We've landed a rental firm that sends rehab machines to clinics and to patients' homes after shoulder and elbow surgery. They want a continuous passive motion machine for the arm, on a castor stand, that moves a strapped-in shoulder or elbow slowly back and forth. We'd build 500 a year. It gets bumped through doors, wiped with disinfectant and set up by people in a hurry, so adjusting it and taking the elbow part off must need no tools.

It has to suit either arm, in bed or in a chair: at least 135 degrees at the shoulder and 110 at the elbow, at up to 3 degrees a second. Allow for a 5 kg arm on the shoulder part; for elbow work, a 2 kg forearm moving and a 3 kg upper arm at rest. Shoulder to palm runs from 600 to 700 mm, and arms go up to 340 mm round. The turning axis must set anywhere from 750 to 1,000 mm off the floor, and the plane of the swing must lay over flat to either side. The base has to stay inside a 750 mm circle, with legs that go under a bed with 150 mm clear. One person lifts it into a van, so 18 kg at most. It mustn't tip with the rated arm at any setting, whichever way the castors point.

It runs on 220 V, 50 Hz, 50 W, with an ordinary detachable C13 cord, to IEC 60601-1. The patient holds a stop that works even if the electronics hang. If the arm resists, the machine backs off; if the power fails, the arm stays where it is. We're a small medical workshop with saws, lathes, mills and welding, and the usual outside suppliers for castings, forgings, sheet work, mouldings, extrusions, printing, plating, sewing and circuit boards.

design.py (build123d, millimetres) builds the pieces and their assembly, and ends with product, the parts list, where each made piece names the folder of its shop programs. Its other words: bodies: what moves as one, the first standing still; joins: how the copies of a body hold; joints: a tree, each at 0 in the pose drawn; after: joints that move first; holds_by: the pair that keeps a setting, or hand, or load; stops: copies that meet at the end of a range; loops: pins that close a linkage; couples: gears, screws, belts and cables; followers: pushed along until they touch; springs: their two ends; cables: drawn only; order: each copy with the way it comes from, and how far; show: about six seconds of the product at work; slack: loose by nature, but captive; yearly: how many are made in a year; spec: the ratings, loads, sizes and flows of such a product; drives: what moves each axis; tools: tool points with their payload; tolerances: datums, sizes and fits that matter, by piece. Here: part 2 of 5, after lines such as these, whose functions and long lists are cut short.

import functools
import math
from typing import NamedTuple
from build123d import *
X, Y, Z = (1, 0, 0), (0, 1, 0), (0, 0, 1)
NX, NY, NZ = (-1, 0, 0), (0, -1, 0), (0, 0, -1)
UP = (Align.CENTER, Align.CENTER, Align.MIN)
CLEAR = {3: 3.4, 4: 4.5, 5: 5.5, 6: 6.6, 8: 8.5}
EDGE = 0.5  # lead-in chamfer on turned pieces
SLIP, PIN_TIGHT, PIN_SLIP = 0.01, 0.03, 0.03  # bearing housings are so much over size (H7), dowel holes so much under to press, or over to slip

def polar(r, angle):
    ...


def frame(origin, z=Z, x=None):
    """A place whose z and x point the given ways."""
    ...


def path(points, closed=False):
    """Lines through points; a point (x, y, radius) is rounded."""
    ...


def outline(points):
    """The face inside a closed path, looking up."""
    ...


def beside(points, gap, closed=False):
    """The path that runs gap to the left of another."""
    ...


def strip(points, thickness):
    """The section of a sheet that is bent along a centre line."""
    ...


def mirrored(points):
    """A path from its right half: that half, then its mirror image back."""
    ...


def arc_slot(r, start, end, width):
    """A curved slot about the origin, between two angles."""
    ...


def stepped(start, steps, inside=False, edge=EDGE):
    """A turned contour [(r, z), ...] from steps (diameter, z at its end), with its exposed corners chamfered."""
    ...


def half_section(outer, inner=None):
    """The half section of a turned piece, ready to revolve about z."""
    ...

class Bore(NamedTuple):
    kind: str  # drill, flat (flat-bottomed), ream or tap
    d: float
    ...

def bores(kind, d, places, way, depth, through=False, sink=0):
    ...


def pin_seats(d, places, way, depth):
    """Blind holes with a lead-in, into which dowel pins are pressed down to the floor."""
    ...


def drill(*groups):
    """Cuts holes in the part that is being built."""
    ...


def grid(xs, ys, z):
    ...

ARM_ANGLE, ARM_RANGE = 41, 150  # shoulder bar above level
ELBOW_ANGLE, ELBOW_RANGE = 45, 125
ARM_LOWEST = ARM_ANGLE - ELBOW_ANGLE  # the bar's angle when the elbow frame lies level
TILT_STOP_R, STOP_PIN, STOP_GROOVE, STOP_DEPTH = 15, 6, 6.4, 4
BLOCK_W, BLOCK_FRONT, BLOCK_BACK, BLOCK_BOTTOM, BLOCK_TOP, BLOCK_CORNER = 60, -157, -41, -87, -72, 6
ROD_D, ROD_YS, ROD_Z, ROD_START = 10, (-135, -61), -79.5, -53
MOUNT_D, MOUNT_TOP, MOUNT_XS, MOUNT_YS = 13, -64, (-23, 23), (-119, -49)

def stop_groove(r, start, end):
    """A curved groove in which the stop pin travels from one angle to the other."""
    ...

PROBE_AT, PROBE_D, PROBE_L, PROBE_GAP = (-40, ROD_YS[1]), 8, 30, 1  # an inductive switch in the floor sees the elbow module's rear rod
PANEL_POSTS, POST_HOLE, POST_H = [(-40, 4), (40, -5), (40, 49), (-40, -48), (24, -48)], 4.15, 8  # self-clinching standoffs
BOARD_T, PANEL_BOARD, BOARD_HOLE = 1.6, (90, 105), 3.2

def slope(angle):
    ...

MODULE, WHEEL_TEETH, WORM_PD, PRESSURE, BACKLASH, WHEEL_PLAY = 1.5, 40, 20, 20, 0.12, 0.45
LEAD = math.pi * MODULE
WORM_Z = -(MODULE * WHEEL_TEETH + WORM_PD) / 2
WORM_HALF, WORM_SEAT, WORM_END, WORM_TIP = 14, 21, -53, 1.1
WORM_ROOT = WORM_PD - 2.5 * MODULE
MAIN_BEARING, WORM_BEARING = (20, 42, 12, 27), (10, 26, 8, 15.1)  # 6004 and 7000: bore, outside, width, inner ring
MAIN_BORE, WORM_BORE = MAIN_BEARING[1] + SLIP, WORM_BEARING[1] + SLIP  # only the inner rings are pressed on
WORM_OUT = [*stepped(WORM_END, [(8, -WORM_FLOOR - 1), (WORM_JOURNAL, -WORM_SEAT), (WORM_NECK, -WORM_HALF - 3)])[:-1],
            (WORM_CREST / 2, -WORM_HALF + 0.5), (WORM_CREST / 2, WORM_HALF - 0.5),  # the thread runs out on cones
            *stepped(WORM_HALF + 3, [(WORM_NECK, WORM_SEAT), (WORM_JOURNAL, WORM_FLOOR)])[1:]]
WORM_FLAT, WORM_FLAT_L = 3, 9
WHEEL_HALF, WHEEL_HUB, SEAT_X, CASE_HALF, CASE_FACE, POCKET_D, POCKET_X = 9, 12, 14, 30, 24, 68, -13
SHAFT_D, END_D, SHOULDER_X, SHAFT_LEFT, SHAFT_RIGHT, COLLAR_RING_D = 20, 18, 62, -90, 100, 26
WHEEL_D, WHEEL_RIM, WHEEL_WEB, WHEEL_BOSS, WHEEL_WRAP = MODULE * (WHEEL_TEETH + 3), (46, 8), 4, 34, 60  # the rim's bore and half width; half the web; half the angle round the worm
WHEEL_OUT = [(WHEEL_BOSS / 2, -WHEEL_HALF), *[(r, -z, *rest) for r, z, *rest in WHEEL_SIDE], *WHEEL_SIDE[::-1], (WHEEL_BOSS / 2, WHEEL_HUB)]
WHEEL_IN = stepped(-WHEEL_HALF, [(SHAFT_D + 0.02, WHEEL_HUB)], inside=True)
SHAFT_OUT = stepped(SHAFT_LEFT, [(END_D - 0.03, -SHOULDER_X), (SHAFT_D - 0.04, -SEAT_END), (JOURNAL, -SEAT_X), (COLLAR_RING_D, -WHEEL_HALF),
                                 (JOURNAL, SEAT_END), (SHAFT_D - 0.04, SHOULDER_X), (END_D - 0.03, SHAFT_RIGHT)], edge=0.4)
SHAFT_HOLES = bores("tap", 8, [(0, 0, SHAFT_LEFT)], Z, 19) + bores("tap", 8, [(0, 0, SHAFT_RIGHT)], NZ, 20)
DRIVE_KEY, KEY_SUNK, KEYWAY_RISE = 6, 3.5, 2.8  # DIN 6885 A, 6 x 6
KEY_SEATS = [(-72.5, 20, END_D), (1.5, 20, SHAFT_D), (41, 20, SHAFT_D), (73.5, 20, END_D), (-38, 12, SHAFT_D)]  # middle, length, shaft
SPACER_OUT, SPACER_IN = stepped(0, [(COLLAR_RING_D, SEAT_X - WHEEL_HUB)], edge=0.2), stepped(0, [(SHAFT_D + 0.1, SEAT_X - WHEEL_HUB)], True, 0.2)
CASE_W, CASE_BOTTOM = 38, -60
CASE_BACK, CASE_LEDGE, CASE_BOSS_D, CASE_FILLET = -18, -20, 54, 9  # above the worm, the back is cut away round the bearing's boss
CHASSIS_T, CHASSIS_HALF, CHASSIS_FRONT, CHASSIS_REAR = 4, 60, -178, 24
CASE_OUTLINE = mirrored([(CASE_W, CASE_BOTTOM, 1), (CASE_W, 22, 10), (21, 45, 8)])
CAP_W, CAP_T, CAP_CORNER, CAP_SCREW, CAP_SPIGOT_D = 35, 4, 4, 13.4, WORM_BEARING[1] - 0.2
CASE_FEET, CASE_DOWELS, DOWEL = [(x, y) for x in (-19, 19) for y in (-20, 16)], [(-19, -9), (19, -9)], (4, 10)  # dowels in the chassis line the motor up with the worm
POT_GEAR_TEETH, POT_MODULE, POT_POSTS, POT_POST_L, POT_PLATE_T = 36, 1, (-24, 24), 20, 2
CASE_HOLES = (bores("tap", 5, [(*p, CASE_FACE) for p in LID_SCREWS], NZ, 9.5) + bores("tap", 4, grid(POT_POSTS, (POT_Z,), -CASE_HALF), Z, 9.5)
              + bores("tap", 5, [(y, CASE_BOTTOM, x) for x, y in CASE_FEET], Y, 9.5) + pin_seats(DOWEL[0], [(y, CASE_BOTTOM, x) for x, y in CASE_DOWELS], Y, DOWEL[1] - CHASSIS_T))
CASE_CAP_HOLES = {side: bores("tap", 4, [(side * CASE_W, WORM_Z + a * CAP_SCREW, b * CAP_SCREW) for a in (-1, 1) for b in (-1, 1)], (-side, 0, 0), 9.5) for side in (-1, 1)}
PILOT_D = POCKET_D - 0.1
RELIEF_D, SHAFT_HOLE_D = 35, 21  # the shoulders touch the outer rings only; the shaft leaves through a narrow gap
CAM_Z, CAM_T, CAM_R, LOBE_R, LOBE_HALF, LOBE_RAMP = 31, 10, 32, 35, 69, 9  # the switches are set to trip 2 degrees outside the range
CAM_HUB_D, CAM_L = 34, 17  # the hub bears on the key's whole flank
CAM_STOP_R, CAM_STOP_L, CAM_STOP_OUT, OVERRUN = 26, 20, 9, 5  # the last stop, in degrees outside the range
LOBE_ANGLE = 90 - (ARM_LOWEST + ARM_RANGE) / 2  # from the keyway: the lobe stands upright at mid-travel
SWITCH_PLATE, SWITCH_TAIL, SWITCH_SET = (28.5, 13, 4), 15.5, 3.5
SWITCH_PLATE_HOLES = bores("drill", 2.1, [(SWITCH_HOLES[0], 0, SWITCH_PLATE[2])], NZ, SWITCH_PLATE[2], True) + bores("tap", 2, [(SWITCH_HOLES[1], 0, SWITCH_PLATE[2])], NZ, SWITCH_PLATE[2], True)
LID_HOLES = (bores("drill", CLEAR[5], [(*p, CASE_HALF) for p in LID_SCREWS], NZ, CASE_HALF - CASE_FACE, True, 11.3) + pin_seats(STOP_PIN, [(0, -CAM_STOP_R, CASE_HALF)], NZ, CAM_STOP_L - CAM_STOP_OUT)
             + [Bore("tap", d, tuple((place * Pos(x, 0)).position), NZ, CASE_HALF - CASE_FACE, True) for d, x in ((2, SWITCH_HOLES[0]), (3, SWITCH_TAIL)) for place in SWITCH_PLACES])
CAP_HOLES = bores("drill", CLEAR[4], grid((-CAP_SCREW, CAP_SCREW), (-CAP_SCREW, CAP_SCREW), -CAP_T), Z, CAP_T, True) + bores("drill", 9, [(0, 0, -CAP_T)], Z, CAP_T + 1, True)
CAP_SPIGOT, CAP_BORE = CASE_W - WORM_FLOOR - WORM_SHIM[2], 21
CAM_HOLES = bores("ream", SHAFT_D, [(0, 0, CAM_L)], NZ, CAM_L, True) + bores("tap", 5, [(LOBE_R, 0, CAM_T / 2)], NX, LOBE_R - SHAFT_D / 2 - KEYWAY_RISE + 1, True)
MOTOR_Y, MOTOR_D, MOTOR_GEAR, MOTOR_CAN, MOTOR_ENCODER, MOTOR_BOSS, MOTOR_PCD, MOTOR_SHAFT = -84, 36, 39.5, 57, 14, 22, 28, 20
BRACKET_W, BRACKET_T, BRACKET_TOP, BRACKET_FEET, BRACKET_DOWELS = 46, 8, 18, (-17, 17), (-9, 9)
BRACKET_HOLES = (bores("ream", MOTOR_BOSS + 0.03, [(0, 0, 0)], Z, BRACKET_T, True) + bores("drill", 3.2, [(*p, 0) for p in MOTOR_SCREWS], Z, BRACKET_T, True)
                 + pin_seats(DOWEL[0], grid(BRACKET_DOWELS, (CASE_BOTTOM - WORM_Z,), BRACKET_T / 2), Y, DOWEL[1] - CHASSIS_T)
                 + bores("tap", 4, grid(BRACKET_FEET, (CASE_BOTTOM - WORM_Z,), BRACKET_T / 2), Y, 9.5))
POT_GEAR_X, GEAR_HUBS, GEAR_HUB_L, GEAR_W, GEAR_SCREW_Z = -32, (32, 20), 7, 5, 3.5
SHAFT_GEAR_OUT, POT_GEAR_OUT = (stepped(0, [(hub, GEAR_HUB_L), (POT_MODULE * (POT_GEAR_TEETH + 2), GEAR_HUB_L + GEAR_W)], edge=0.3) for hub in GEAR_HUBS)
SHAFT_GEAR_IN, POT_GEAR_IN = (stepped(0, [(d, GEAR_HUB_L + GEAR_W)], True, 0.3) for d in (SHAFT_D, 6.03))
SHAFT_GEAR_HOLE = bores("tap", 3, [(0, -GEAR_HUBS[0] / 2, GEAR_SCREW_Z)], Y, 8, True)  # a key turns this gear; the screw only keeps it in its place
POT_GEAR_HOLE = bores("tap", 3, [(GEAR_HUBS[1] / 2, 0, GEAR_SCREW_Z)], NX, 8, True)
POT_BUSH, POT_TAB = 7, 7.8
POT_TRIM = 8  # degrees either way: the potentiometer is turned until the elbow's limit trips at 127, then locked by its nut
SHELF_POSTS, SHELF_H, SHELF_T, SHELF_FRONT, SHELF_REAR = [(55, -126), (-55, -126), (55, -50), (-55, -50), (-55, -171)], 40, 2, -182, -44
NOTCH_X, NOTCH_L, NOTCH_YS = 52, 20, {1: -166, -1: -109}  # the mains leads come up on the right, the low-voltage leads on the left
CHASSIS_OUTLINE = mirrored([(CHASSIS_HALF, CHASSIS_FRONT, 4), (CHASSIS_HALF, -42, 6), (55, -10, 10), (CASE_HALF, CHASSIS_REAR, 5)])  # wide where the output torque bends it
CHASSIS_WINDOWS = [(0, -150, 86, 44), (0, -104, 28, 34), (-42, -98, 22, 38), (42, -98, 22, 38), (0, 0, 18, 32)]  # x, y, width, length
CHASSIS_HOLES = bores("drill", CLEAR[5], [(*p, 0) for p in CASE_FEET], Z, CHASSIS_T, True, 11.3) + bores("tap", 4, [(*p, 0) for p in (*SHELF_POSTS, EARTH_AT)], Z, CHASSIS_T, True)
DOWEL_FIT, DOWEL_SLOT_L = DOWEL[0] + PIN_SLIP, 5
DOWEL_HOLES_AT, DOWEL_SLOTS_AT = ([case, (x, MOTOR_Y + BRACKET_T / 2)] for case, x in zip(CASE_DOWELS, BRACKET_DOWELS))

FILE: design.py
DOWEL_HOLES = bores("ream", DOWEL_FIT, [(*p, CHASSIS_T) for p in DOWEL_HOLES_AT], NZ, CHASSIS_T, True, DOWEL[0] + 0.6)
SUPPLY_Y, SUPPLY_SIZE, SUPPLY_HOLES = -141, (99, 82, 30), grid((-37, 37), (-31, 31), 0)
MAIN_Y, MAIN_BOARD, MAIN_POSTS = -71, (96, 54), [(x, y) for x in (-43.5, 43.5) for y in (-22.5, 22.5)]
# No two plugs of the main board share both series and number of ways, so each lead mates with its own socket only.
SOCKETS = {"supply": ("XH", 2, 32, -22), "motor": ("PH", 2, -30, -22), "encoder": ("PH", 4, -17, -22), "panel": ("XH", 6, 3, -22), "angle": ("PH", 3, -31, 22),
           "hand": ("XH", 3, -17, 22), "limits": ("XH", 4, 29, 22), "module": ("ZH", 3, -41, 13), "selector": ("ZH", 2, 16, 22)}  # JST series, ways, x, y


def tooth_flank(module, teeth, beyond=0, play=BACKLASH):
    """An involute tooth from its root to its tip, or beyond: radius, and half its width in degrees."""
    pitch_r, alpha = module * teeth / 2, math.radians(PRESSURE)
    base, tip, root = pitch_r * math.cos(alpha), pitch_r + module + beyond, pitch_r - 1.25 * module
    involute = lambda r: math.tan(math.acos(min(base / r, 1))) - math.acos(min(base / r, 1))
    half = lambda r: math.degrees((math.pi * module / 2 - play) / (2 * pitch_r) + involute(pitch_r) - involute(r))
    return [(r, half(r)) for r in (root + (tip - root) * k / 5 for k in range(6))]


def gear_section(module, teeth):
    """An involute gear from above, a tooth on +x."""
    flank, step, edges = tooth_flank(module, teeth), 360 / teeth, []
    for k in range(teeth):
        rising, falling = [polar(r, k * step - half) for r, half in flank], [polar(r, k * step + half) for r, half in flank[::-1]]
        edges += [Edge.make_spline(rising), Edge.make_line(rising[-1], falling[0]), Edge.make_spline(falling), Edge.make_line(falling[-1], polar(flank[0][0], (k + 1) * step - flank[0][1]))]
    return Face(Wire(edges))


def keyway(bore):
    """Cuts the hub's keyway toward +x."""
    Box(bore / 2 + KEYWAY_RISE, DRIVE_KEY, 400, align=(Align.MIN, Align.CENTER, Align.CENTER), mode=Mode.SUBTRACT)


def worm_shaft():
    depth = 2.25 * MODULE + 0.2
    flank = WORM_TIP / 2 + depth * slope(PRESSURE)
    groove = Plane.XZ * outline([(WORM_ROOT / 2, -WORM_TIP / 2), (WORM_ROOT / 2 + depth, -flank), (WORM_ROOT / 2 + depth, flank), (WORM_ROOT / 2, WORM_TIP / 2)])
    turn = Solid.sweep(groove, Wire([Edge.make_helix(LEAD, LEAD, WORM_PD / 2)]), is_frenet=True)
    with BuildPart() as worm:
        revolve(Rot(0, 0, 90) * half_section(WORM_OUT), Axis.Z)
        for k in range(-4, 4):
            add(Pos(0, 0, k * LEAD) * turn, mode=Mode.SUBTRACT)
        with Locations((WORM_FLAT + 5, 0, WORM_END)):
            Box(10, 10, WORM_FLAT_L, align=UP, mode=Mode.SUBTRACT)  # for the coupling's set screw
    return worm.part


def worm_wheel():
    """Each gap between its teeth wraps round the worm, along the thread."""
    step, wrap = 360 / WHEEL_TEETH, LEAD * WHEEL_WRAP / 360
    left, right = ([polar(r, side * (step / 2 - half)) for r, half in tooth_flank(MODULE, WHEEL_TEETH, 0.3, WHEEL_PLAY)] for side in (1, -1))
    gap = Face(Wire([Edge.make_spline(left), Edge.make_line(left[-1], right[-1]), Edge.make_spline(right), Edge.make_line(right[0], left[0])]))
    worm = frame((-WORM_Z, 0, 0), Y, NX)
    thread = Wire([Edge.make_helix(LEAD, 2 * wrap, WORM_PD / 2)])
    cutter = worm * Pos(0, 0, -wrap) * Rot(0, 0, -WHEEL_WRAP) * Solid.sweep(worm.inverse() * gap, thread, is_frenet=True)
    with BuildPart() as wheel:
        revolve(half_section(WHEEL_OUT, WHEEL_IN), Axis.Z)
        Torus(-WORM_Z, WORM_PD / 2 - MODULE, mode=Mode.SUBTRACT)  # throat
        with PolarLocations(0, WHEEL_TEETH, step / 2):
            add(cutter, mode=Mode.SUBTRACT)
        keyway(SHAFT_D)
    return wheel.part


def make_output_shaft():
    with BuildPart() as shaft:
        revolve(half_section(SHAFT_OUT), Axis.Z)
        for middle, length, d in KEY_SEATS:
            with BuildSketch(Plane((d / 2 - KEY_SUNK, 0, middle), Z, X)):
                SlotOverall(length, DRIVE_KEY)
            extrude(amount=DRIVE_KEY, mode=Mode.SUBTRACT)
        drill(SHAFT_HOLES)
    return shaft.part


def make_spacer():
    with BuildPart() as spacer:
        revolve(half_section(SPACER_OUT, SPACER_IN), Axis.Z)
    return spacer.part


def bearing_seat(mouth):
    """The contour of an output bearing's seat, from its mouth out through the wall, on the +z side."""
    floor = SEAT_X + MAIN_BEARING[2]
    return [(MAIN_BORE / 2 + EDGE, mouth), (MAIN_BORE / 2, mouth + EDGE), (MAIN_BORE / 2, floor), (RELIEF_D / 2, floor), (RELIEF_D / 2, floor + 1), (SHAFT_HOLE_D / 2, floor + 1), (SHAFT_HOLE_D / 2, CASE_HALF)]


def case_relief():
    with BuildSketch() as relief:
        with Locations((0, CASE_LEDGE)):
            Rectangle(3 * CASE_W, 2 * CASE_W + 10, align=(Align.CENTER, Align.MIN))
        Circle(CASE_BOSS_D / 2, mode=Mode.SUBTRACT)
        fillet(relief.vertices().filter_by_position(Axis.X, -CASE_W, CASE_W), CASE_FILLET)
    return relief.sketch


def make_gear_case():
    with BuildPart() as case:
        extrude(Pos(0, 0, -CASE_HALF) * outline(CASE_OUTLINE), CASE_HALF + CASE_FACE)
        extrude(Pos(0, 0, CASE_BACK) * case_relief(), CASE_HALF + CASE_BACK, NZ, mode=Mode.SUBTRACT)
        with Locations((0, 0, POCKET_X)):
            Cylinder(POCKET_D / 2, CASE_FACE - POCKET_X, align=UP, mode=Mode.SUBTRACT)  # the wheel's grease chamber
        revolve(half_section([(r, -z) for r, z in bearing_seat(-POCKET_X)]), Axis.Z, mode=Mode.SUBTRACT)
        revolve(frame((0, WORM_Z, 0), X, NY) * half_section(stepped(-CASE_W, [(WORM_BORE, CASE_W)], inside=True)), Axis((0, WORM_Z, 0), X), mode=Mode.SUBTRACT)
        drill(CASE_HOLES, *CASE_CAP_HOLES.values())
    return case.part


def make_gear_lid():
    with BuildPart() as lid:
        extrude(Pos(0, 0, CASE_FACE) * outline(CASE_OUTLINE), CASE_HALF - CASE_FACE)
        with Locations((0, 0, -POCKET_X)):
            Cylinder(PILOT_D / 2, CASE_FACE + POCKET_X, align=UP)
        chamfer(lid.edges().sort_by(Axis.Z)[0], EDGE)
        revolve(half_section(bearing_seat(-POCKET_X)), Axis.Z, mode=Mode.SUBTRACT)
        drill(LID_HOLES)
    return lid.part


def make_bearing_cap():
    with BuildPart() as cap:
        with BuildSketch():
            RectangleRounded(CAP_W, CAP_W, CAP_CORNER)
        extrude(amount=-CAP_T)
        with BuildSketch():
            Circle(CAP_SPIGOT_D / 2)
            Circle(CAP_BORE / 2, mode=Mode.SUBTRACT)
        extrude(amount=CAP_SPIGOT)
        drill(CAP_HOLES)
    return cap.part


def make_motor_bracket():
    with BuildPart() as bracket:
        extrude(outline(mirrored([(BRACKET_W / 2, CASE_BOTTOM - WORM_Z, 1), (BRACKET_W / 2, BRACKET_TOP, 10)])), BRACKET_T)
        drill(BRACKET_HOLES)
    return bracket.part


def make_limit_cam():
    ends = [LOBE_ANGLE - LOBE_HALF, LOBE_ANGLE + LOBE_HALF]
    crest = [polar(LOBE_R, a) for a in (ends[0], LOBE_ANGLE, ends[1])]
    base = [polar(CAM_R, a) for a in (ends[1] + LOBE_RAMP, LOBE_ANGLE + 180, ends[0] - LOBE_RAMP)]
    with BuildPart() as cam:
        with BuildSketch():
            with BuildLine():
                ThreePointArc(*crest)
                Line(crest[2], base[0])
                ThreePointArc(*base)
                Line(base[2], crest[0])
            make_face()
            add(stop_groove(CAM_STOP_R, 270 - ARM_RANGE - OVERRUN, 270 - ARM_LOWEST + OVERRUN), mode=Mode.SUBTRACT)
        extrude(amount=CAM_T)
        Cylinder(CAM_HUB_D / 2, CAM_L, align=UP)
        keyway(SHAFT_D)
        drill(CAM_HOLES)
    return cam.part


def make_switch_plate():
    length, width, thickness = SWITCH_PLATE
    with BuildPart() as plate:
        with BuildSketch():
            with Locations((SWITCH_TAIL + 4.5 - length / 2, 0)):
                RectangleRounded(length, width, 2)
            with Locations((SWITCH_TAIL, 0)):
                SlotCenterToCenter(SWITCH_SET, CLEAR[3], rotation=90, mode=Mode.SUBTRACT)
        extrude(amount=thickness)
        drill(SWITCH_PLATE_HOLES)
    return plate.part


def sensor_gear(outer, inner, hole):
    with BuildPart() as gear:
        revolve(half_section(outer[:3]), Axis.Z)
        extrude(Pos(0, 0, GEAR_HUB_L) * gear_section(POT_MODULE, POT_GEAR_TEETH), GEAR_W, Z)
        revolve(half_section(inner), Axis.Z, mode=Mode.SUBTRACT)
        drill(hole)
    return gear.part


def make_shaft_gear():
    with BuildPart() as gear:
        add(sensor_gear(SHAFT_GEAR_OUT, SHAFT_GEAR_IN, SHAFT_GEAR_HOLE))
        keyway(SHAFT_D)
    return gear.part


def make_sensor_gear():
    return sensor_gear(POT_GEAR_OUT, POT_GEAR_IN, POT_GEAR_HOLE)


def make_sensor_bracket():
    with BuildPart() as bracket:
        with BuildSketch():
            RectangleRounded(2 * POT_POSTS[1] + 10, 24, 4)
            Circle(POT_BUSH / 2 + 0.15, mode=Mode.SUBTRACT)
            add(arc_slot(POT_TAB, 90 - POT_TRIM, 90 + POT_TRIM, 3), mode=Mode.SUBTRACT)  # for the potentiometer's locating tab
            with Locations(*[(x, 0) for x in POT_POSTS]):
                SlotCenterToCenter(2, CLEAR[4], rotation=90, mode=Mode.SUBTRACT)  # slots set the mesh
        extrude(amount=POT_PLATE_T)
    return bracket.part


def make_chassis():
    with BuildPart() as chassis:
        with BuildSketch():
            add(outline(CHASSIS_OUTLINE))
            for x, y, width, length in CHASSIS_WINDOWS:
                with Locations((x, y)):
                    RectangleRounded(width, length, 8, mode=Mode.SUBTRACT)
            with Locations(*grid(MOUNT_XS, MOUNT_YS, 0)):
                Circle(CLEAR[6] / 2, mode=Mode.SUBTRACT)
            with Locations(*grid(BRACKET_FEET, (MOTOR_Y + BRACKET_T / 2,), 0)):
                Circle(CLEAR[4] / 2, mode=Mode.SUBTRACT)
            with Locations(PROBE_AT):
                Circle(CLEAR[PROBE_D] / 2, mode=Mode.SUBTRACT)
            with Locations(*DOWEL_SLOTS_AT):
                SlotOverall(DOWEL_SLOT_L, DOWEL_FIT, mode=Mode.SUBTRACT)
        extrude(amount=CHASSIS_T)
        drill(CHASSIS_HOLES, DOWEL_HOLES)
    return chassis.part


def make_shelf():
    notch = lambda side: [(side * x, NOTCH_YS[side] + side * end * NOTCH_L / 2, r) for x, end, r in ((CHASSIS_HALF, -1, 2), (NOTCH_X, -1, 3), (NOTCH_X, 1, 3), (CHASSIS_HALF, 1, 2))]
    with BuildPart() as shelf:
        with BuildSketch():
            add(outline([(CHASSIS_HALF, SHELF_FRONT, 3), *notch(1), (CHASSIS_HALF, SHELF_REAR, 3), (-CHASSIS_HALF, SHELF_REAR, 3), *notch(-1), (-CHASSIS_HALF, SHELF_FRONT, 3)]))
            with Locations(*SHELF_POSTS):
                Circle(CLEAR[4] / 2, mode=Mode.SUBTRACT)
            with Locations(*[(x, y + SUPPLY_Y) for x, y, z in SUPPLY_HOLES]):
                Circle(CLEAR[3] / 2, mode=Mode.SUBTRACT)
            with Locations(*[(x, y + MAIN_Y) for x, y in MAIN_POSTS]):
                Circle(POST_HOLE / 2, mode=Mode.SUBTRACT)
        extrude(amount=SHELF_T)
    return shelf.part


def make_main_board():
    with BuildPart() as board:
        with BuildSketch():
            Rectangle(*MAIN_BOARD)
            with Locations(*MAIN_POSTS):
                Circle(BOARD_HOLE / 2, mode=Mode.SUBTRACT)
        extrude(amount=BOARD_T)
    return board.part


# ---------------------------------------------------------------- hubs and shoulder module
HUB_D, HUB_SLEEVE, HUB_BACK, HUB_SCREW_Z, SHOULDER_HUB_FACE, ELBOW_HUB_FACE = 52, 30, 72, 76, 83, 86
HUB_LIP, HUB_CHANNEL = 5, 40.3  # the bar lies in a channel across its saddle
DUST_D, DUST_T = 54, 3
BAR_W, BAR_H, BAR_WALL, BAR_CORNER, BAR_X, BAR_GROOVE = 25, 40, 2, 4, -103.5, (8, 2.4, 0.5)
BAR_INNER, BAR_OUTER = BAR_X + BAR_W / 2, BAR_X - BAR_W / 2
SHOULDER_HUB_OUT, ELBOW_HUB_OUT = (stepped(SHOULDER_X, [(HUB_SLEEVE, HUB_BACK), (HUB_D, face)]) for face in (SHOULDER_HUB_FACE, ELBOW_HUB_FACE))
SHOULDER_HUB_IN, ELBOW_HUB_IN = (stepped(SHOULDER_X, [(END_D, face)], True, 0.3) for face in (SHOULDER_HUB_FACE, ELBOW_HUB_FACE))
SADDLE_OUT, SADDLE_IN = stepped(SHOULDER_HUB_FACE, [(HUB_D, HUB_LIP - BAR_INNER)]), stepped(SHOULDER_HUB_FACE, [(END_D + 0.03, HUB_LIP - BAR_INNER)], True, 0.3)
# The saddle's four pins enter a ring of holes in the hub. With the clamp screw five turns back, the bar is drawn off them and turned in steps of 30 degrees, and
# its stroke turns with it: as drawn for the right arm in bed, 30 on for the left, 90 back or 120 on for an arm that hangs down from a chair
CLOCK_STEP, CLOCK_R, CLOCK_PIN, CLOCK_PIN_OUT, CLOCK_PIN_ANGLES = 30, 21, (5, 12), 5.5, (45, 135, 225, 315)
CLOCK_HOLES = bores("flat", CLOCK_PIN[0] + 0.1, [(*polar(CLOCK_R, CLOCK_PIN_ANGLES[0] + a), SHOULDER_HUB_FACE) for a in range(0, 360, CLOCK_STEP)], NZ, CLOCK_PIN_OUT + 0.5, sink=CLOCK_PIN[0] + 0.8)
CLOCK_PIN_SEATS = pin_seats(CLOCK_PIN[0], [(*polar(CLOCK_R, a), SHOULDER_HUB_FACE) for a in CLOCK_PIN_ANGLES], Z, CLOCK_PIN[1] - CLOCK_PIN_OUT)
# Two pins lead the torque from the saddle into a block inside the bar. The saddle is pressed on the first against a 0.15 feeler: it stays on the bar, which slides on it.
# Its hole for the second is a slip fit, which takes up the scatter of their distance
DRIVE_PIN, DRIVE_PIN_L, DRIVE_PIN_SS, DRIVE_PIN_OUT, DRIVE_PIN_POSITION = 5, 24, (-13, 20), 7.5, 0.02
SADDLE_HOLES = [Bore("ream", DRIVE_PIN + fit, (s, 0, -BAR_INNER), NZ, -BAR_INNER - SHOULDER_HUB_FACE, True, DRIVE_PIN + 0.6) for s, fit in zip(DRIVE_PIN_SS, (-PIN_TIGHT, PIN_SLIP))]
HUB_HOLE = bores("tap", 4, [(0, HUB_D / 2, HUB_SCREW_Z)], NY, HUB_D / 2 - END_D / 2 + 1, True)
ELBOW_PIN, ELBOW_PIN_OUT, ELBOW_PIN_R, ELBOW_PIN_ANGLES = (6, 16), 8, 19, (135, 225)  # two pins drive the elbow frame, which fits on them in one position only
ELBOW_PIN_SEATS = pin_seats(ELBOW_PIN[0], [(*polar(ELBOW_PIN_R, a), ELBOW_HUB_FACE) for a in ELBOW_PIN_ANGLES], NZ, ELBOW_PIN[1] - ELBOW_PIN_OUT)
CLAMP_WASHER_D, CLAMP_WASHER_T = 38, 4
BAR_WASHER_D, BAR_WASHER_T = 32, 3  # leads a hand screw's pull to the bar's edges
CLAMP_WASHER_OUT, CLAMP_WASHER_IN = stepped(0, [(CLAMP_WASHER_D, CLAMP_WASHER_T)], edge=0.8), stepped(0, [(CLEAR[8], CLAMP_WASHER_T)], True, 0.3)
BAR_START, BAR_END, BAR_SLIDE = -83, 682, 57
HINGE_S, HINGE_R, HINGE_HALF, HINGE_RANGE = 298, 14, 22, 90
FORK_BASE, FORK_GAP, TONGUE_FLANGE, SPIGOT_L, SPIGOT_SCREW = 22, (-16, 13.5), (14.5, 18), 32, 19
# A jaw slides in the lower cheek. The screw presses it on the tongue, where its three pins enter a row of holes
HEEL_PLAY, JAW_W, JAW_ENDS, JAW_CORNER, JAW_T, JAW_PLAY, JAW_LIFT = 0.15, 20, (-14, 8), 5, 7.5, 0.05, 3.5
HINGE_STEP, JAW_PIN, JAW_PIN_OUT, JAW_PIN_R, JAW_PIN_ANGLES = 30, (3, 8), 3, 10.5, (240, 270, 300)
JAW_SPRING = (0.8, 11, 3, 18)  # wire, outside, coils, free length
SPIGOT = (BAR_W - 2 * BAR_WALL - 0.3, BAR_H - 2 * BAR_WALL - 0.3, 2.5)
DRIVE_BLOCK_ENDS, DRIVE_BLOCK_EDGE = (-17.5, 44.5), 1.5
DRIVE_BLOCK_HOLES = (bores("drill", CLEAR[8], [(0, 0, SPIGOT[0] / 2)], NZ, SPIGOT[0], True)
                     + pin_seats(DRIVE_PIN, grid(DRIVE_PIN_SS, (0,), SPIGOT[0] / 2), NZ, DRIVE_PIN_L - DRIVE_PIN_OUT - (BAR_W - SPIGOT[0]) / 2))
UPPER_CUFF_S, FORE_CUFF_S, CUFF_SLIDE, CUFF_PIN = 149, 414, (-25, 45), 28
GRIP_S, GRIP_SLIDE, GRIP_L, GRIP_D, GRIP_FLANGE, GRIP_CORE_D = 628, (-50, 42), 118, 24, 36, 18
UPPER_SCREW_S, FORE_SCREW_S = HINGE_S - FORK_BASE - SPIGOT_SCREW, HINGE_S + TONGUE_FLANGE[1] + SPIGOT_SCREW
UPPER_SLOTS = {-1: [(-BAR_SLIDE - 4, 4, CLEAR[8])],  # for each wall: from, to, width; the screws stop on the ends
               1: [(DRIVE_PIN_SS[0] - BAR_SLIDE - 4, DRIVE_PIN_SS[1] + 4, CLEAR[8])]}
GRIP_TENON = (-15, -5, 6.4, 1.8)  # from, to, width, height: it rides in the outer slot, so that the grip can't be twisted loose
FORE_SLOTS = {side: [(FORE_CUFF_S + CUFF_SLIDE[0] - 3, FORE_CUFF_S + CUFF_PIN + CUFF_SLIDE[1] + 3, CLEAR[6]), (GRIP_S + GRIP_SLIDE[0] + reach, GRIP_S + GRIP_SLIDE[1] + 3, CLEAR[6])]
              for side, reach in ((-1, GRIP_TENON[0] - 0.5), (1, -3))}
CUFF_SPACER_D, CUFF_SPACER_L = 12, BAR_W - BAR_WALL + BAR_WASHER_T  # the upper cuff's screws clamp through spacers
CUFF_SPACER_OUT, CUFF_SPACER_IN = stepped(0, [(CUFF_SPACER_D, CUFF_SPACER_L)], edge=0.3), stepped(0, [(CLEAR[6], CUFF_SPACER_L)], True, 0.3)
UPPER_BAR_HOLES = bores("drill", CLEAR[5], [(0, UPPER_SCREW_S, BAR_H / 2)], NZ, BAR_H, True) + [
    Bore("drill", d, (side * BAR_W / 2, UPPER_CUFF_S + s, 0), (-side, 0, 0), BAR_WALL, True) for side, d in ((-1, CLEAR[6]), (1, CUFF_SPACER_D + 0.5)) for s in (-CUFF_PIN, CUFF_PIN)]
FORE_BAR_HOLES = bores("drill", CLEAR[5], [(0, FORE_SCREW_S, BAR_H / 2)], NZ, BAR_H, True)
FORK_HOLES = (bores("tap", 8, [(0, 0, HINGE_HALF)], NZ, HINGE_HALF - FORK_GAP[1], True)
              + [Bore("tap", 5, (0, UPPER_SCREW_S - HINGE_S, s * SPIGOT[1] / 2), (0, 0, -s), 10) for s in (-1, 1)])
JAW_HOLES = bores("drill", 8.1, [(0, 0, 0)], NZ, JAW_T, True) + pin_seats(JAW_PIN[0], [(*polar(JAW_PIN_R, a), 0) for a in JAW_PIN_ANGLES], NZ, JAW_PIN[1] - JAW_PIN_OUT)
TONGUE_Z = (FORK_GAP[0] + 0.3, FORK_GAP[1])
TONGUE_OUTLINE = [(HINGE_R, TONGUE_FLANGE[0]), (-HINGE_R, TONGUE_FLANGE[0]), (-HINGE_R, -HINGE_R, HINGE_R), (HINGE_R, -HINGE_R, 0.5)]  # the square heel stops the arm straight
HINGE_BUSH, HINGE_BUSH_Z = (8.1, 12, 20), -7
JAW_SPRING_L = HINGE_BUSH_Z - TONGUE_Z[0]
TONGUE_HOLES = bores("ream", HINGE_BUSH[1], [(0, 0, TONGUE_Z[1])], NZ, TONGUE_Z[1] - TONGUE_Z[0], True) + [Bore("tap", 5, (0, FORE_SCREW_S - HINGE_S, s * SPIGOT[1] / 2), (0, 0, -s), 10) for s in (-1, 1)]
TONGUE_INDEX = bores("flat", JAW_PIN[0] + 0.1, [(*polar(JAW_PIN_R, a), TONGUE_Z[0]) for a in range(JAW_PIN_ANGLES[0] - HINGE_RANGE, JAW_PIN_ANGLES[-1] + 1, HINGE_STEP)], Z, JAW_PIN_OUT + 0.5)
GRIP_SEAT = 3
GRIP_RIBS, GRIP_RIB = 30, (1.6, 1.2, 9)  # fine ribs round the neck of the outer flange
GRIP_CORE_OUT = stepped(-GRIP_TENON[3], [(BAR_WASHER_D, GRIP_SEAT), (GRIP_CORE_D + 0.6, GRIP_L - 18)])
GRIP_CORE_HOLE = bores("tap", 6, [(0, 0, -GRIP_TENON[3])], Z, 20)
GRIP_CORE_HOLLOW = bores("drill", 14, [(0, 0, GRIP_CORE_OUT[-1][1])], NZ, 68)
SEAT_Y = -151
CUFF_PLATE, CUFF_WAIST, CUFF_SCREWS = (40, 94, 8), (20, 66, 6), [(x, y) for x in (-14, 14) for y in (-40, 40)]
CUFF_PLATE_HOLES = bores("tap", 4, [(*p, CUFF_PLATE[2]) for p in CUFF_SCREWS], NZ, CUFF_PLATE[2], True) + bores("tap", 6, grid((0,), (-CUFF_PIN, 0, ROD_YS[0] - SEAT_Y, CUFF_PIN), CUFF_PLATE[2]), NZ, CUFF_PLATE[2], True)
TRAY_L, TRAY_T, TRAY_HALF, TRAY_ANGLE, TRAY_FLANGE, TRAY_BEND, TRAY_CORNER, TRAY_SLOT = 104, 2, 39, 68, 24, 4, 10, (32, 9)
TRAY_TIP = (TRAY_HALF + polar(TRAY_FLANGE, TRAY_ANGLE)[0], TRAY_T / 2 + polar(TRAY_FLANGE, TRAY_ANGLE)[1])
TRAY_PATH = mirrored([TRAY_TIP, (TRAY_HALF, TRAY_T / 2, TRAY_BEND)])[::-1]
BELT_W, BELT_T = 64, 1.5
WEBBING, RIVET_D, RIVET_HOLE, RIVET_S, RIVET_YS = (10, 92, 2), 3, 3.2, 15.5, (-41, 41)  # a strip of webbing is riveted inside one flange
TRAY_SIDE = Pos(-TRAY_HALF, 0, TRAY_T / 2) * Rot(0, TRAY_ANGLE, 0) * Pos(-RIVET_S, 0, TRAY_T / 2)
# A belt is 475 long and closes round an arm of up to 380 girth. On the empty cuff its spare length is folded in under the arch.
TAPE_W, TAPE_T = 50, 1  # hook-and-loop tape: loops on the inner end, hooks under the outer end
TAPE_OFF, BELT_LAP = (BELT_T + TAPE_T) / 2, BELT_T + 2 * TAPE_T
BELT_FOOT, BELT_ARCH = (45.5, BELT_T / 2, 7), [(54, 25, 12), (-6, 55, 70), (-56, 30, 12)]
BELT_INNER = [(-40, 12), (42, 19, 4), (42, 31, 4), BELT_ARCH[1], (-44, 36)]
BELT_OUTER = beside([BELT_FOOT[:2], *BELT_ARCH, (-51.5, 17.5)], -BELT_LAP)[1:]
BELT_PATH = [*BELT_INNER[:-1], BELT_ARCH[2], (-BELT_FOOT[0], *BELT_FOOT[1:]), BELT_FOOT, *BELT_OUTER]
BELT_LOOPS, BELT_HOOKS = beside(BELT_INNER, -TAPE_OFF), beside([(32, 36), BELT_ARCH[1], BELT_INNER[-1]], TAPE_OFF - BELT_LAP)
LINER = (68, 70, 6)


def hub(outer, inner):
    revolve(half_section(outer, inner), Axis.Z)
    keyway(END_D)
    drill(HUB_HOLE)


def make_shoulder_hub():
    with BuildPart() as part:
        hub(SHOULDER_HUB_OUT, SHOULDER_HUB_IN)
        drill(CLOCK_HOLES)
    return part.part


def make_bar_saddle():
    with BuildPart() as saddle:
        revolve(half_section(SADDLE_OUT, SADDLE_IN), Axis.Z)
        with Locations((0, 0, -BAR_INNER)):
            Box(2 * HUB_D, HUB_CHANNEL, HUB_LIP, align=UP, mode=Mode.SUBTRACT)
        drill(SADDLE_HOLES, CLOCK_PIN_SEATS)
    return saddle.part


def make_elbow_hub():
    with BuildPart() as part:
        hub(ELBOW_HUB_OUT, ELBOW_HUB_IN)
        drill(ELBOW_PIN_SEATS)
    return part.part


def make_dust_ring():
    with BuildPart() as ring:
        with BuildSketch():
            Circle(DUST_D / 2)
            Circle(HUB_SLEEVE / 2 + 0.2, mode=Mode.SUBTRACT)
        extrude(amount=DUST_T)
    return ring.part


def make_clamp_washer():
    with BuildPart() as washer:
        revolve(half_section(CLAMP_WASHER_OUT, CLAMP_WASHER_IN), Axis.Z)
    return washer.part


def make_bar_washer():
    with BuildPart() as washer:
        with BuildSketch():
            Circle(BAR_WASHER_D / 2)
            Circle(CLEAR[6] / 2, mode=Mode.SUBTRACT)
        extrude(amount=BAR_WASHER_T)
    return washer.part


def make_cuff_spacer():
    with BuildPart() as spacer:
        revolve(half_section(CUFF_SPACER_OUT, CUFF_SPACER_IN), Axis.Z)
    return spacer.part


def make_drive_block():
    with BuildPart() as block:
        with BuildSketch():
            with Locations((sum(DRIVE_BLOCK_ENDS) / 2, 0)):
                RectangleRounded(DRIVE_BLOCK_ENDS[1] - DRIVE_BLOCK_ENDS[0], SPIGOT[1], SPIGOT[2])
        extrude(amount=SPIGOT[0] / 2, both=True)
        chamfer(block.faces().filter_by(Plane.XY).edges(), DRIVE_BLOCK_EDGE)
        drill(DRIVE_BLOCK_HOLES)
    return block.part


def bar_section():
    at, width, depth = BAR_GROOVE
    radius = (width**2 / 4 + depth**2) / (2 * depth)
    with BuildSketch() as section:
        RectangleRounded(BAR_W, BAR_H, BAR_CORNER)
        RectangleRounded(BAR_W - 2 * BAR_WALL, BAR_H - 2 * BAR_WALL, BAR_CORNER - BAR_WALL, mode=Mode.SUBTRACT)
        with GridLocations(BAR_W + 2 * (radius - depth), 2 * at, 2, 2):
            Circle(radius, mode=Mode.SUBTRACT)
    return section.sketch


def bar(start, end, slots, holes):
    with BuildPart() as part:
        extrude(Plane.XZ.offset(-start) * bar_section(), end - start, Y)
        for side, cuts in slots.items():
            with BuildSketch(Plane.YZ):
                for first, last, width in cuts:
                    with Locations(((first + last) / 2, 0)):
                        SlotOverall(last - first, width)
            extrude(amount=side * BAR_W, mode=Mode.SUBTRACT)
        drill(holes)
    return part.part

def make_upper_bar():
    return bar(BAR_START, HINGE_S - FORK_BASE, UPPER_SLOTS, UPPER_BAR_HOLES)


def make_forearm_bar():
    return bar(HINGE_S + TONGUE_FLANGE[1], BAR_END, FORE_SLOTS, FORE_BAR_HOLES)


def spigot(start, way):
    """Adds the end that enters a bar."""
    with BuildSketch(Plane((0, start, 0), X, way), mode=Mode.PRIVATE) as section:
        RectangleRounded(*SPIGOT)
    end = extrude(section.sketch, SPIGOT_L, way, mode=Mode.PRIVATE)
    add(end.chamfer(EDGE, None, end.faces().sort_by(Axis((0, 0, 0), way))[-1].edges()))


def jaw_outline(play=0):
    with BuildSketch() as jaw:
        with Locations((0, sum(JAW_ENDS) / 2)):
            RectangleRounded(JAW_W - 2 * play, JAW_ENDS[1] - JAW_ENDS[0] - 2 * play, JAW_CORNER - play)
    return jaw.sketch


def make_hinge_fork():
    with BuildPart() as fork:
        extrude(Pos(0, 0, -HINGE_HALF) * outline(mirrored([(HINGE_R, -FORK_BASE), (HINGE_R, HINGE_R, HINGE_R)])), 2 * HINGE_HALF)
        with Locations((0, -HINGE_R - HEEL_PLAY, sum(FORK_GAP) / 2)):
            Box(3 * HINGE_R, 3 * HINGE_R, FORK_GAP[1] - FORK_GAP[0], align=(Align.CENTER, Align.MIN, Align.CENTER), mode=Mode.SUBTRACT)
        extrude(jaw_outline(), -HINGE_HALF, mode=Mode.SUBTRACT)
        spigot(-FORK_BASE, NY)
        drill(FORK_HOLES)
    return fork.part


def make_hinge_tongue():
    with BuildPart() as tongue:
        extrude(Pos(0, 0, TONGUE_Z[0]) * outline(TONGUE_OUTLINE), TONGUE_Z[1] - TONGUE_Z[0])
        with Locations((0, sum(TONGUE_FLANGE) / 2, 0)):
            Box(2 * HINGE_R, TONGUE_FLANGE[1] - TONGUE_FLANGE[0], 2 * HINGE_HALF)
        spigot(TONGUE_FLANGE[1], Y)
        drill(TONGUE_HOLES, TONGUE_INDEX)
    return tongue.part


def make_hinge_jaw():
    with BuildPart() as jaw:
        extrude(jaw_outline(JAW_PLAY), -JAW_T)
        drill(JAW_HOLES)
    return jaw.part


def make_jaw_spring():
    wire, outside = JAW_SPRING[:2]
    with BuildPart() as spring:
        Cylinder(outside / 2, JAW_SPRING_L, align=UP)
        Hole(outside / 2 - wire)
    return spring.part


def grip_tenon():
    start, end, width, height = GRIP_TENON
    with BuildSketch() as tenon:
        with Locations((0, (start + end) / 2)):
            SlotOverall(end - start, width, rotation=90)
    return tenon.sketch


def make_grip_core():
    with BuildPart() as core:
        revolve(half_section(GRIP_CORE_OUT), Axis.Z)
        split(bisect_by=Plane.XY)
        extrude(grip_tenon(), -GRIP_TENON[3])
        drill(GRIP_CORE_HOLE, GRIP_CORE_HOLLOW)
    return core.part


def make_cuff_plate():
    with BuildPart() as plate:
        with BuildSketch():
            RectangleRounded(*CUFF_PLATE[:2], 5)
            with GridLocations(CUFF_WAIST[0] + CUFF_PLATE[0], 1, 2, 1):
                RectangleRounded(CUFF_PLATE[0], *CUFF_WAIST[1:], mode=Mode.SUBTRACT)
        extrude(amount=CUFF_PLATE[2])
        drill(CUFF_PLATE_HOLES)
    return plate.part


def make_cuff_tray():
    along = polar(1, TRAY_ANGLE)
    top = (TRAY_HALF + TRAY_SLOT[1] * along[0], TRAY_T / 2 + TRAY_SLOT[1] * along[1])
    slot = [(TRAY_SLOT[0], -2), (top[0] + 3 * along[1], -2), (top[0] + 3 * along[1], top[1] - 3 * along[0]), (top[0] - 3 * along[1], top[1] + 3 * along[0]), (TRAY_SLOT[0], top[1])]
    with BuildPart() as tray:
        extrude(Plane.XZ * strip(TRAY_PATH, TRAY_T), TRAY_L / 2, both=True)
        fillet([e for e in tray.edges() if abs(e.length - TRAY_T) < 1e-3 and e.center().Z > TRAY_TIP[1] - TRAY_T], TRAY_CORNER)
        for hand in (-1, 1):
            extrude(Plane.XZ * outline([(hand * x, z) for x, z in slot]), BELT_W / 2 + 1, both=True, mode=Mode.SUBTRACT)  # the belt passes here
        with Locations(*CUFF_SCREWS):
            Cylinder(CLEAR[4] / 2, 3 * TRAY_T, mode=Mode.SUBTRACT)
        with Locations(TRAY_SIDE), Locations(*grid((0,), RIVET_YS, 0)):
            Cylinder(RIVET_HOLE / 2, 3 * TRAY_T, mode=Mode.SUBTRACT)
    return tray.part


def make_cuff_webbing():
    with BuildPart() as webbing:
        with BuildSketch():
            RectangleRounded(*WEBBING)
            with Locations(*grid((0,), RIVET_YS, 0)):
                Circle(RIVET_HOLE / 2, mode=Mode.SUBTRACT)
        extrude(amount=BELT_T)
    return webbing.part


def make_cuff_belt():
    with BuildPart() as belt:
        extrude(Plane.XZ * strip(BELT_PATH, BELT_T), BELT_W / 2, both=True)
    return belt.part


def tape(points):
    with BuildPart() as part:
        extrude(Plane.XZ * strip(points, TAPE_T), TAPE_W / 2, both=True)
    return part.part


def make_cuff_liner():
    with BuildPart() as liner:
        with BuildSketch():
            RectangleRounded(*LINER[:2], 6)
        extrude(amount=LINER[2])
    return liner.part


# ---------------------------------------------------------------- elbow module
RAIL_XS, RAIL_D, RAIL_WALL, RAIL_START = (94, 220), 12, 1.5, 11  # S355 tube, which yields at 41 N m: twice the elbow's torque limit
FRAME_X, FRAME_HALF = sum(RAIL_XS) / 2, (RAIL_XS[1] - RAIL_XS[0]) / 2
DISC_D, DISC_T = 56, 16
DISC_OUT = stepped(-DISC_T / 2, [(DISC_D, DISC_T / 2)], edge=0.8)
# A rail is bedded in its socket with retaining compound (35 MPa at 20 N m). A spring pin, driven in from below, grips the rail and 6 mm of the disc on each side
RAIL_PIN, RAIL_PIN_S, RAIL_PIN_WELL = (4, 24), 16, 6
RAIL_SPOT_D, RAIL_SPOT_Y = 8, -20  # a spot face in the rim's underside starts the drill square
RAIL_SOCKET = bores("flat", RAIL_D + 0.1, [(DISC_D / 2, 0, 0)], NX, DISC_D / 2 - RAIL_START, sink=RAIL_D + 1)
RAIL_PIN_HOLES = (bores("flat", RAIL_PIN_WELL, [(RAIL_PIN_S, RAIL_SPOT_Y, 0)], Y, -RAIL_SPOT_Y - RAIL_PIN[1] / 2)
                  + bores("drill", RAIL_PIN[0], [(RAIL_PIN_S, -RAIL_PIN[1] / 2, 0)], Y, RAIL_PIN[1] + 0.5))
# The elbow's own stop: a pin in the drive disc runs in the curved slot of an arm, whose eye rides on the disc's boss and whose tail sits on both seat rods.
# It ends the frame's travel 3 degrees outside its range and stalls the drive's 55 N m (112 MPa on the slot's end, 190 in the front rod)
ELBOW_STOP_R, ELBOW_STOP_ANGLE, ELBOW_STOP_L, ELBOW_OVERRUN = 20.5, -70, 16, 3
STOP_ARM_T, STOP_ARM_W, STOP_ARM_PLAY, ARM_SPACER, DISC_BOSS_D = 4, 20, 0.3, (ROD_D + 0.2, 14, 30), 26
DISC_BOSS_TOP = DISC_T / 2 + 1 + STOP_ARM_T + STOP_ARM_PLAY
DRIVE_DISC_OUT = stepped(-DISC_T / 2, [(DISC_D, DISC_T / 2), (DISC_BOSS_D + 6, DISC_T / 2 + 1), (DISC_BOSS_D, DISC_BOSS_TOP)])
DRIVE_DISC_IN = stepped(-DISC_T / 2, [(END_D + 0.03, DISC_BOSS_TOP)], True)
ELBOW_STOP_SEAT = pin_seats(STOP_PIN, [(*polar(ELBOW_STOP_R, ELBOW_STOP_ANGLE), DISC_T / 2)], NZ, ELBOW_STOP_L - 1 - STOP_ARM_T)
DRIVE_DISC_HOLES = bores("flat", ELBOW_PIN[0] + 0.1, [(*polar(ELBOW_PIN_R, a + ARM_LOWEST), -DISC_T / 2) for a in ELBOW_PIN_ANGLES], Z, ELBOW_PIN_OUT + 1, sink=ELBOW_PIN[0] + 1)
SWING_THREAD = bores("tap", 8, [(0, 0, -DISC_T / 2)], Z, DISC_T, True, 10)
ELBOW_THUMB = (8, 20, 33, 8, 0)  # with this screw out and the rod knob loose, frame and seat slide off as one
FIXED_D, FIXED_X, FIXED_T, ELBOW_PIVOT, ELBOW_SHOULDER, ROD_SOCKET_R = 50, RAIL_XS[1] + DISC_T / 2 + 1, 18, 10, 16, 9
ROD_ANGLE, ROD_BEND = math.degrees(math.atan2(ROD_Z, ROD_YS[1])), 20
ROD_X, ROD_RISE = FIXED_X + FIXED_T / 2, math.hypot(ROD_YS[1], ROD_Z) - ROD_SOCKET_R
FIXED_OUT = stepped(0, [(FIXED_D, FIXED_T)], edge=0.8)
FIXED_IN = stepped(0, [(ELBOW_PIVOT + 0.03, ELBOW_SHOULDER - 1.2), (17, FIXED_T)], True, 0.3)
FIXED_HOLES = bores("flat", ROD_D + 0.1, [(FIXED_D / 2, 0, FIXED_T / 2)], NX, FIXED_D / 2 - ROD_SOCKET_R) + bores("tap", 4, [(17, 0, FIXED_T)], NZ, (FIXED_T - ROD_D) / 2 + 1, True)
SLEEVE_D, SLEEVE_S, SLEEVE_L, SLEEVE_SOCKET, SLEEVE_SCREW, FRAME_KNOB_ANGLE = 15, 175, 35, 6, 17, 225
LOOP_D, LOOP_TIP, LOOP_END, LOOP_BEND, LOOP_SLIDE, LOOP_FLAT = 8, 407, 95, 12, 50, 1
SLEEVE_OUT = stepped(0, [(SLEEVE_D, SLEEVE_L)], edge=0.3)
SLEEVE_IN = stepped(0, [(RAIL_D + 0.1, SLEEVE_SOCKET), (LOOP_D + 0.2, SLEEVE_L)], True, 0.2)
NIB_D, NIB_L, NIB_SEAT = 10, 6, 5.5  # the sleeve's welded boss, which gives the screw its thread
NIB_OUT, NIB_HOLE = stepped(0, [(NIB_D, NIB_L)], edge=0.3), bores("tap", 5, [(0, 0, NIB_L)], NZ, NIB_L, True)
SLEEVE_HOLES = bores("flat", NIB_D + 0.1, [(SLEEVE_D / 2, 0, SLEEVE_SCREW)], NX, SLEEVE_D / 2 - NIB_SEAT) + bores("drill", CLEAR[5], [(NIB_SEAT, 0, SLEEVE_SCREW)], NX, 3, True)
RAIL_L = SLEEVE_S + SLEEVE_SOCKET - RAIL_START
RAIL_HOLE = bores("drill", RAIL_PIN[0], [(0, RAIL_D / 2, RAIL_PIN_S - RAIL_START)], NY, RAIL_D, True)
BRIDGE_T, BRIDGE_HALF, BRIDGE_DEEP, PAD_T = 4, 71, 20, SLEEVE_D / 2
SWIVEL_D, SWIVEL_L, SWIVEL_PIN, SWIVEL_SOCKET, YOKE_TOP = 16, 15.7, 8, 6, 397
SWIVEL_WASHER = (6.4, 12, 1.6)  # hardened, under the screw's shoulder: the nut's 7 N m (5.8 kN) keep the seat shut up to 110 N on the handle
SWIVEL_S = YOKE_TOP + SWIVEL_WASHER[2] + 0.15
SWIVEL_OUT, SWIVEL_IN = stepped(0, [(SWIVEL_D, SWIVEL_L)]), stepped(0, [(SWIVEL_PIN + 0.1, SWIVEL_L)], True, 0.3)
SWIVEL_HOLES = [Bore("flat", LOOP_D + 0.1, (s * SWIVEL_D / 2, 0, LOOP_TIP - SWIVEL_S), (-s, 0, 0), SWIVEL_D / 2 - SWIVEL_SOCKET) for s in (-1, 1)]
YOKE_W, YOKE_T, YOKE_BEND, YOKE_HOLE, HANDLE_S, HANDLE_L, HANDLE_CORE_D, HANDLE_D = 16, 3, 5.5, 6.2, 312, 102, 16, 24
YOKE_PATH = mirrored([((HANDLE_L + YOKE_T) / 2, HANDLE_S - 8), ((HANDLE_L + YOKE_T) / 2, HANDLE_S + 14, YOKE_BEND), (35, YOKE_TOP - YOKE_T / 2, YOKE_BEND)])
HANDLE_OUT, HANDLE_BORE = stepped(0, [(HANDLE_CORE_D, HANDLE_L)]), HANDLE_CORE_D - 0.6
HANDLE_HOLES = bores("tap", 5, [(0, 0, 0)], Z, 12) + bores("tap", 5, [(0, 0, HANDLE_L)], NZ, 12)
CUSHION_S, CUSHION_W, CUSHION_L, CUSHION_CORNER, CUSHION_EDGE = 157, 128, 168, 12, 3
BINDING_W, BINDING_H = 8, 10  # the stitched-down border round the cushion
PAD_PLATE_T, FOAM_T, LEATHER_T = 1.5, 12, 1
CUSHION_H = PAD_PLATE_T + FOAM_T + LEATHER_T
BAND_W, BAND_SS, BAND_R = 32, (89, 227), RAIL_D / 2 + BELT_T / 2
BAND_PATH = mirrored([(0.5, BAND_R), (FRAME_HALF + BAND_R, BAND_R, BAND_R), (FRAME_HALF + BAND_R, -BAND_R, BAND_R)])
STRAP_W, STRAP_S = 76, 157
STRAP_TOP, STRAP_END = 16, 62  # the belt is 450 long; its spare length is folded in
STRAP_INNER = [(30, 6), (-48, 6, 4), (-48, STRAP_TOP, 4), (48, STRAP_TOP)]
STRAP_PATH = [*STRAP_INNER[:-1], (56, STRAP_TOP, 6.5), (56, BELT_T / 2, 6.5), (-STRAP_END, BELT_T / 2, 8), (-STRAP_END, STRAP_TOP + BELT_LAP, 8), (STRAP_END, STRAP_TOP + BELT_LAP)]
HOOK_ENDS, STITCH_IN, STITCH_W, STITCH_DEEP = (-40, 58), 2, 0.8, 0.25  # the seam that holds the hook tape shows on the outside
STRAP_LOOPS, STRAP_HOOKS = beside(STRAP_INNER, TAPE_OFF), [(x, STRAP_TOP + BELT_LAP - TAPE_OFF) for x in HOOK_ENDS]
CARRIER_W, CARRIER_FRONT, CARRIER_REAR, CARRIER_TOP, CARRIER_CORNER, CARRIER_WINDOW = 40, -161, -49, -69, 5, (-93, 26, 42, 6)
ROD_SOCKET, CARRIER_SET_X = 13, -13  # the front rod ends short of the seat's knob
FRONT_ROD_END = FRAME_X - CARRIER_W / 2 + ROD_SOCKET
CARRIER_HOLES = (bores("drill", CLEAR[6], grid((0,), (SEAT_Y, ROD_YS[0]), CARRIER_TOP), NZ, CARRIER_TOP - BLOCK_BOTTOM, True)
                 + bores("tap", 5, grid((CARRIER_SET_X,), ROD_YS, CARRIER_TOP), NZ, CARRIER_TOP - ROD_Z - 3, True)
                 + bores("flat", ROD_D + 0.1, [(-CARRIER_W / 2, ROD_YS[0], ROD_Z)], X, ROD_SOCKET) + bores("drill", ROD_D + 0.1, [(-CARRIER_W / 2, ROD_YS[1], ROD_Z)], X, CARRIER_W, True))


def rail_seat():
    """Cuts a rail's socket, and the spot face and hole of its cross pin."""
    with Locations(frame((RAIL_PIN_S, RAIL_SPOT_Y, 0), NY)):
        Cylinder(RAIL_SPOT_D / 2, DISC_D / 2, align=UP, mode=Mode.SUBTRACT)
    drill(RAIL_SOCKET, RAIL_PIN_HOLES)


def make_drive_disc():
    with BuildPart() as disc:
        revolve(half_section(DRIVE_DISC_OUT, DRIVE_DISC_IN), Axis.Z)
        rail_seat()
        drill(DRIVE_DISC_HOLES, ELBOW_STOP_SEAT)
    return disc.part


def make_stop_arm():
    front, rear = ((y, ROD_Z) for y in ROD_YS)
    with BuildPart() as arm:
        with BuildSketch() as plan:
            Circle(DISC_D / 2)
            for start, finish in ((Vector(), Vector(rear)), (Vector(rear), Vector(front))):
                with Locations(frame((start + finish) / 2, Z, finish - start)):
                    SlotCenterToCenter((finish - start).length, STOP_ARM_W)
            fillet([v for v in plan.vertices() if abs(Vector(v).length - DISC_D / 2) < 1e-3 and v.Y < -1], STOP_ARM_W)
            Circle((DISC_BOSS_D + STOP_ARM_PLAY) / 2, mode=Mode.SUBTRACT)
            add(stop_groove(ELBOW_STOP_R, ELBOW_STOP_ANGLE - ELBOW_OVERRUN, ELBOW_STOP_ANGLE + ELBOW_RANGE + ELBOW_OVERRUN), mode=Mode.SUBTRACT)
            with Locations(front, rear):
                Circle((ROD_D + STOP_ARM_PLAY) / 2, mode=Mode.SUBTRACT)
        extrude(amount=STOP_ARM_T)
    return arm.part


def make_swing_disc():
    with BuildPart() as disc:
        revolve(half_section(DISC_OUT), Axis.Z)
        rail_seat()
        drill(SWING_THREAD)
    return disc.part


def make_fixed_disc():
    with BuildPart() as disc:
        revolve(half_section(FIXED_OUT, FIXED_IN), Axis.Z)
        drill(FIXED_HOLES)
    return disc.part


def make_rail():
    with BuildPart() as rail:
        with BuildSketch():
            Circle(RAIL_D / 2)
            Circle(RAIL_D / 2 - RAIL_WALL, mode=Mode.SUBTRACT)
        extrude(amount=RAIL_L)
        drill(RAIL_HOLE)
    return rail.part


def make_sleeve():
    with BuildPart() as sleeve:
        revolve(half_section(SLEEVE_OUT, SLEEVE_IN), Axis.Z)
        drill(SLEEVE_HOLES)
    return sleeve.part


def make_sleeve_boss():
    with BuildPart() as boss:
        revolve(half_section(NIB_OUT), Axis.Z)
        drill(NIB_HOLE)
    return boss.part


def make_bridge():
    with BuildPart() as bridge:
        with BuildSketch():
            add(outline(mirrored([(FRAME_HALF - 9, PAD_T, 2), (FRAME_HALF - 9, -2), (BRIDGE_HALF, -2), (BRIDGE_HALF, -BRIDGE_DEEP, 16)])))
            with GridLocations(2 * FRAME_HALF, 1, 2, 1):
                Circle(RAIL_D / 2, mode=Mode.SUBTRACT)  # saddles for the rails
            with Locations((0, (PAD_T - BRIDGE_DEEP) / 2)):
                SlotOverall(2 * FRAME_HALF - 32, 13, mode=Mode.SUBTRACT)
        extrude(amount=BRIDGE_T)
    return bridge.part


def bent_rod(points, d):
    line = path(points)
    with BuildPart() as rod:
        with BuildSketch(Plane(line @ 0, z_dir=line % 0)):
            Circle(d / 2)
        sweep(path=line)
    return rod.part


LOOP_PATH = [(SWIVEL_SOCKET, 0), (FRAME_HALF, 0, LOOP_BEND), (FRAME_HALF, LOOP_END - LOOP_TIP)]
LOOP_FLAT_AT, LOOP_FLAT_L = SLEEVE_S + SLEEVE_SCREW - LOOP_TIP, 2 * LOOP_SLIDE + 5
REAR_ROD_PATH = [(ROD_START, 0), (ROD_X, 0, ROD_BEND), (ROD_X, ROD_RISE)]
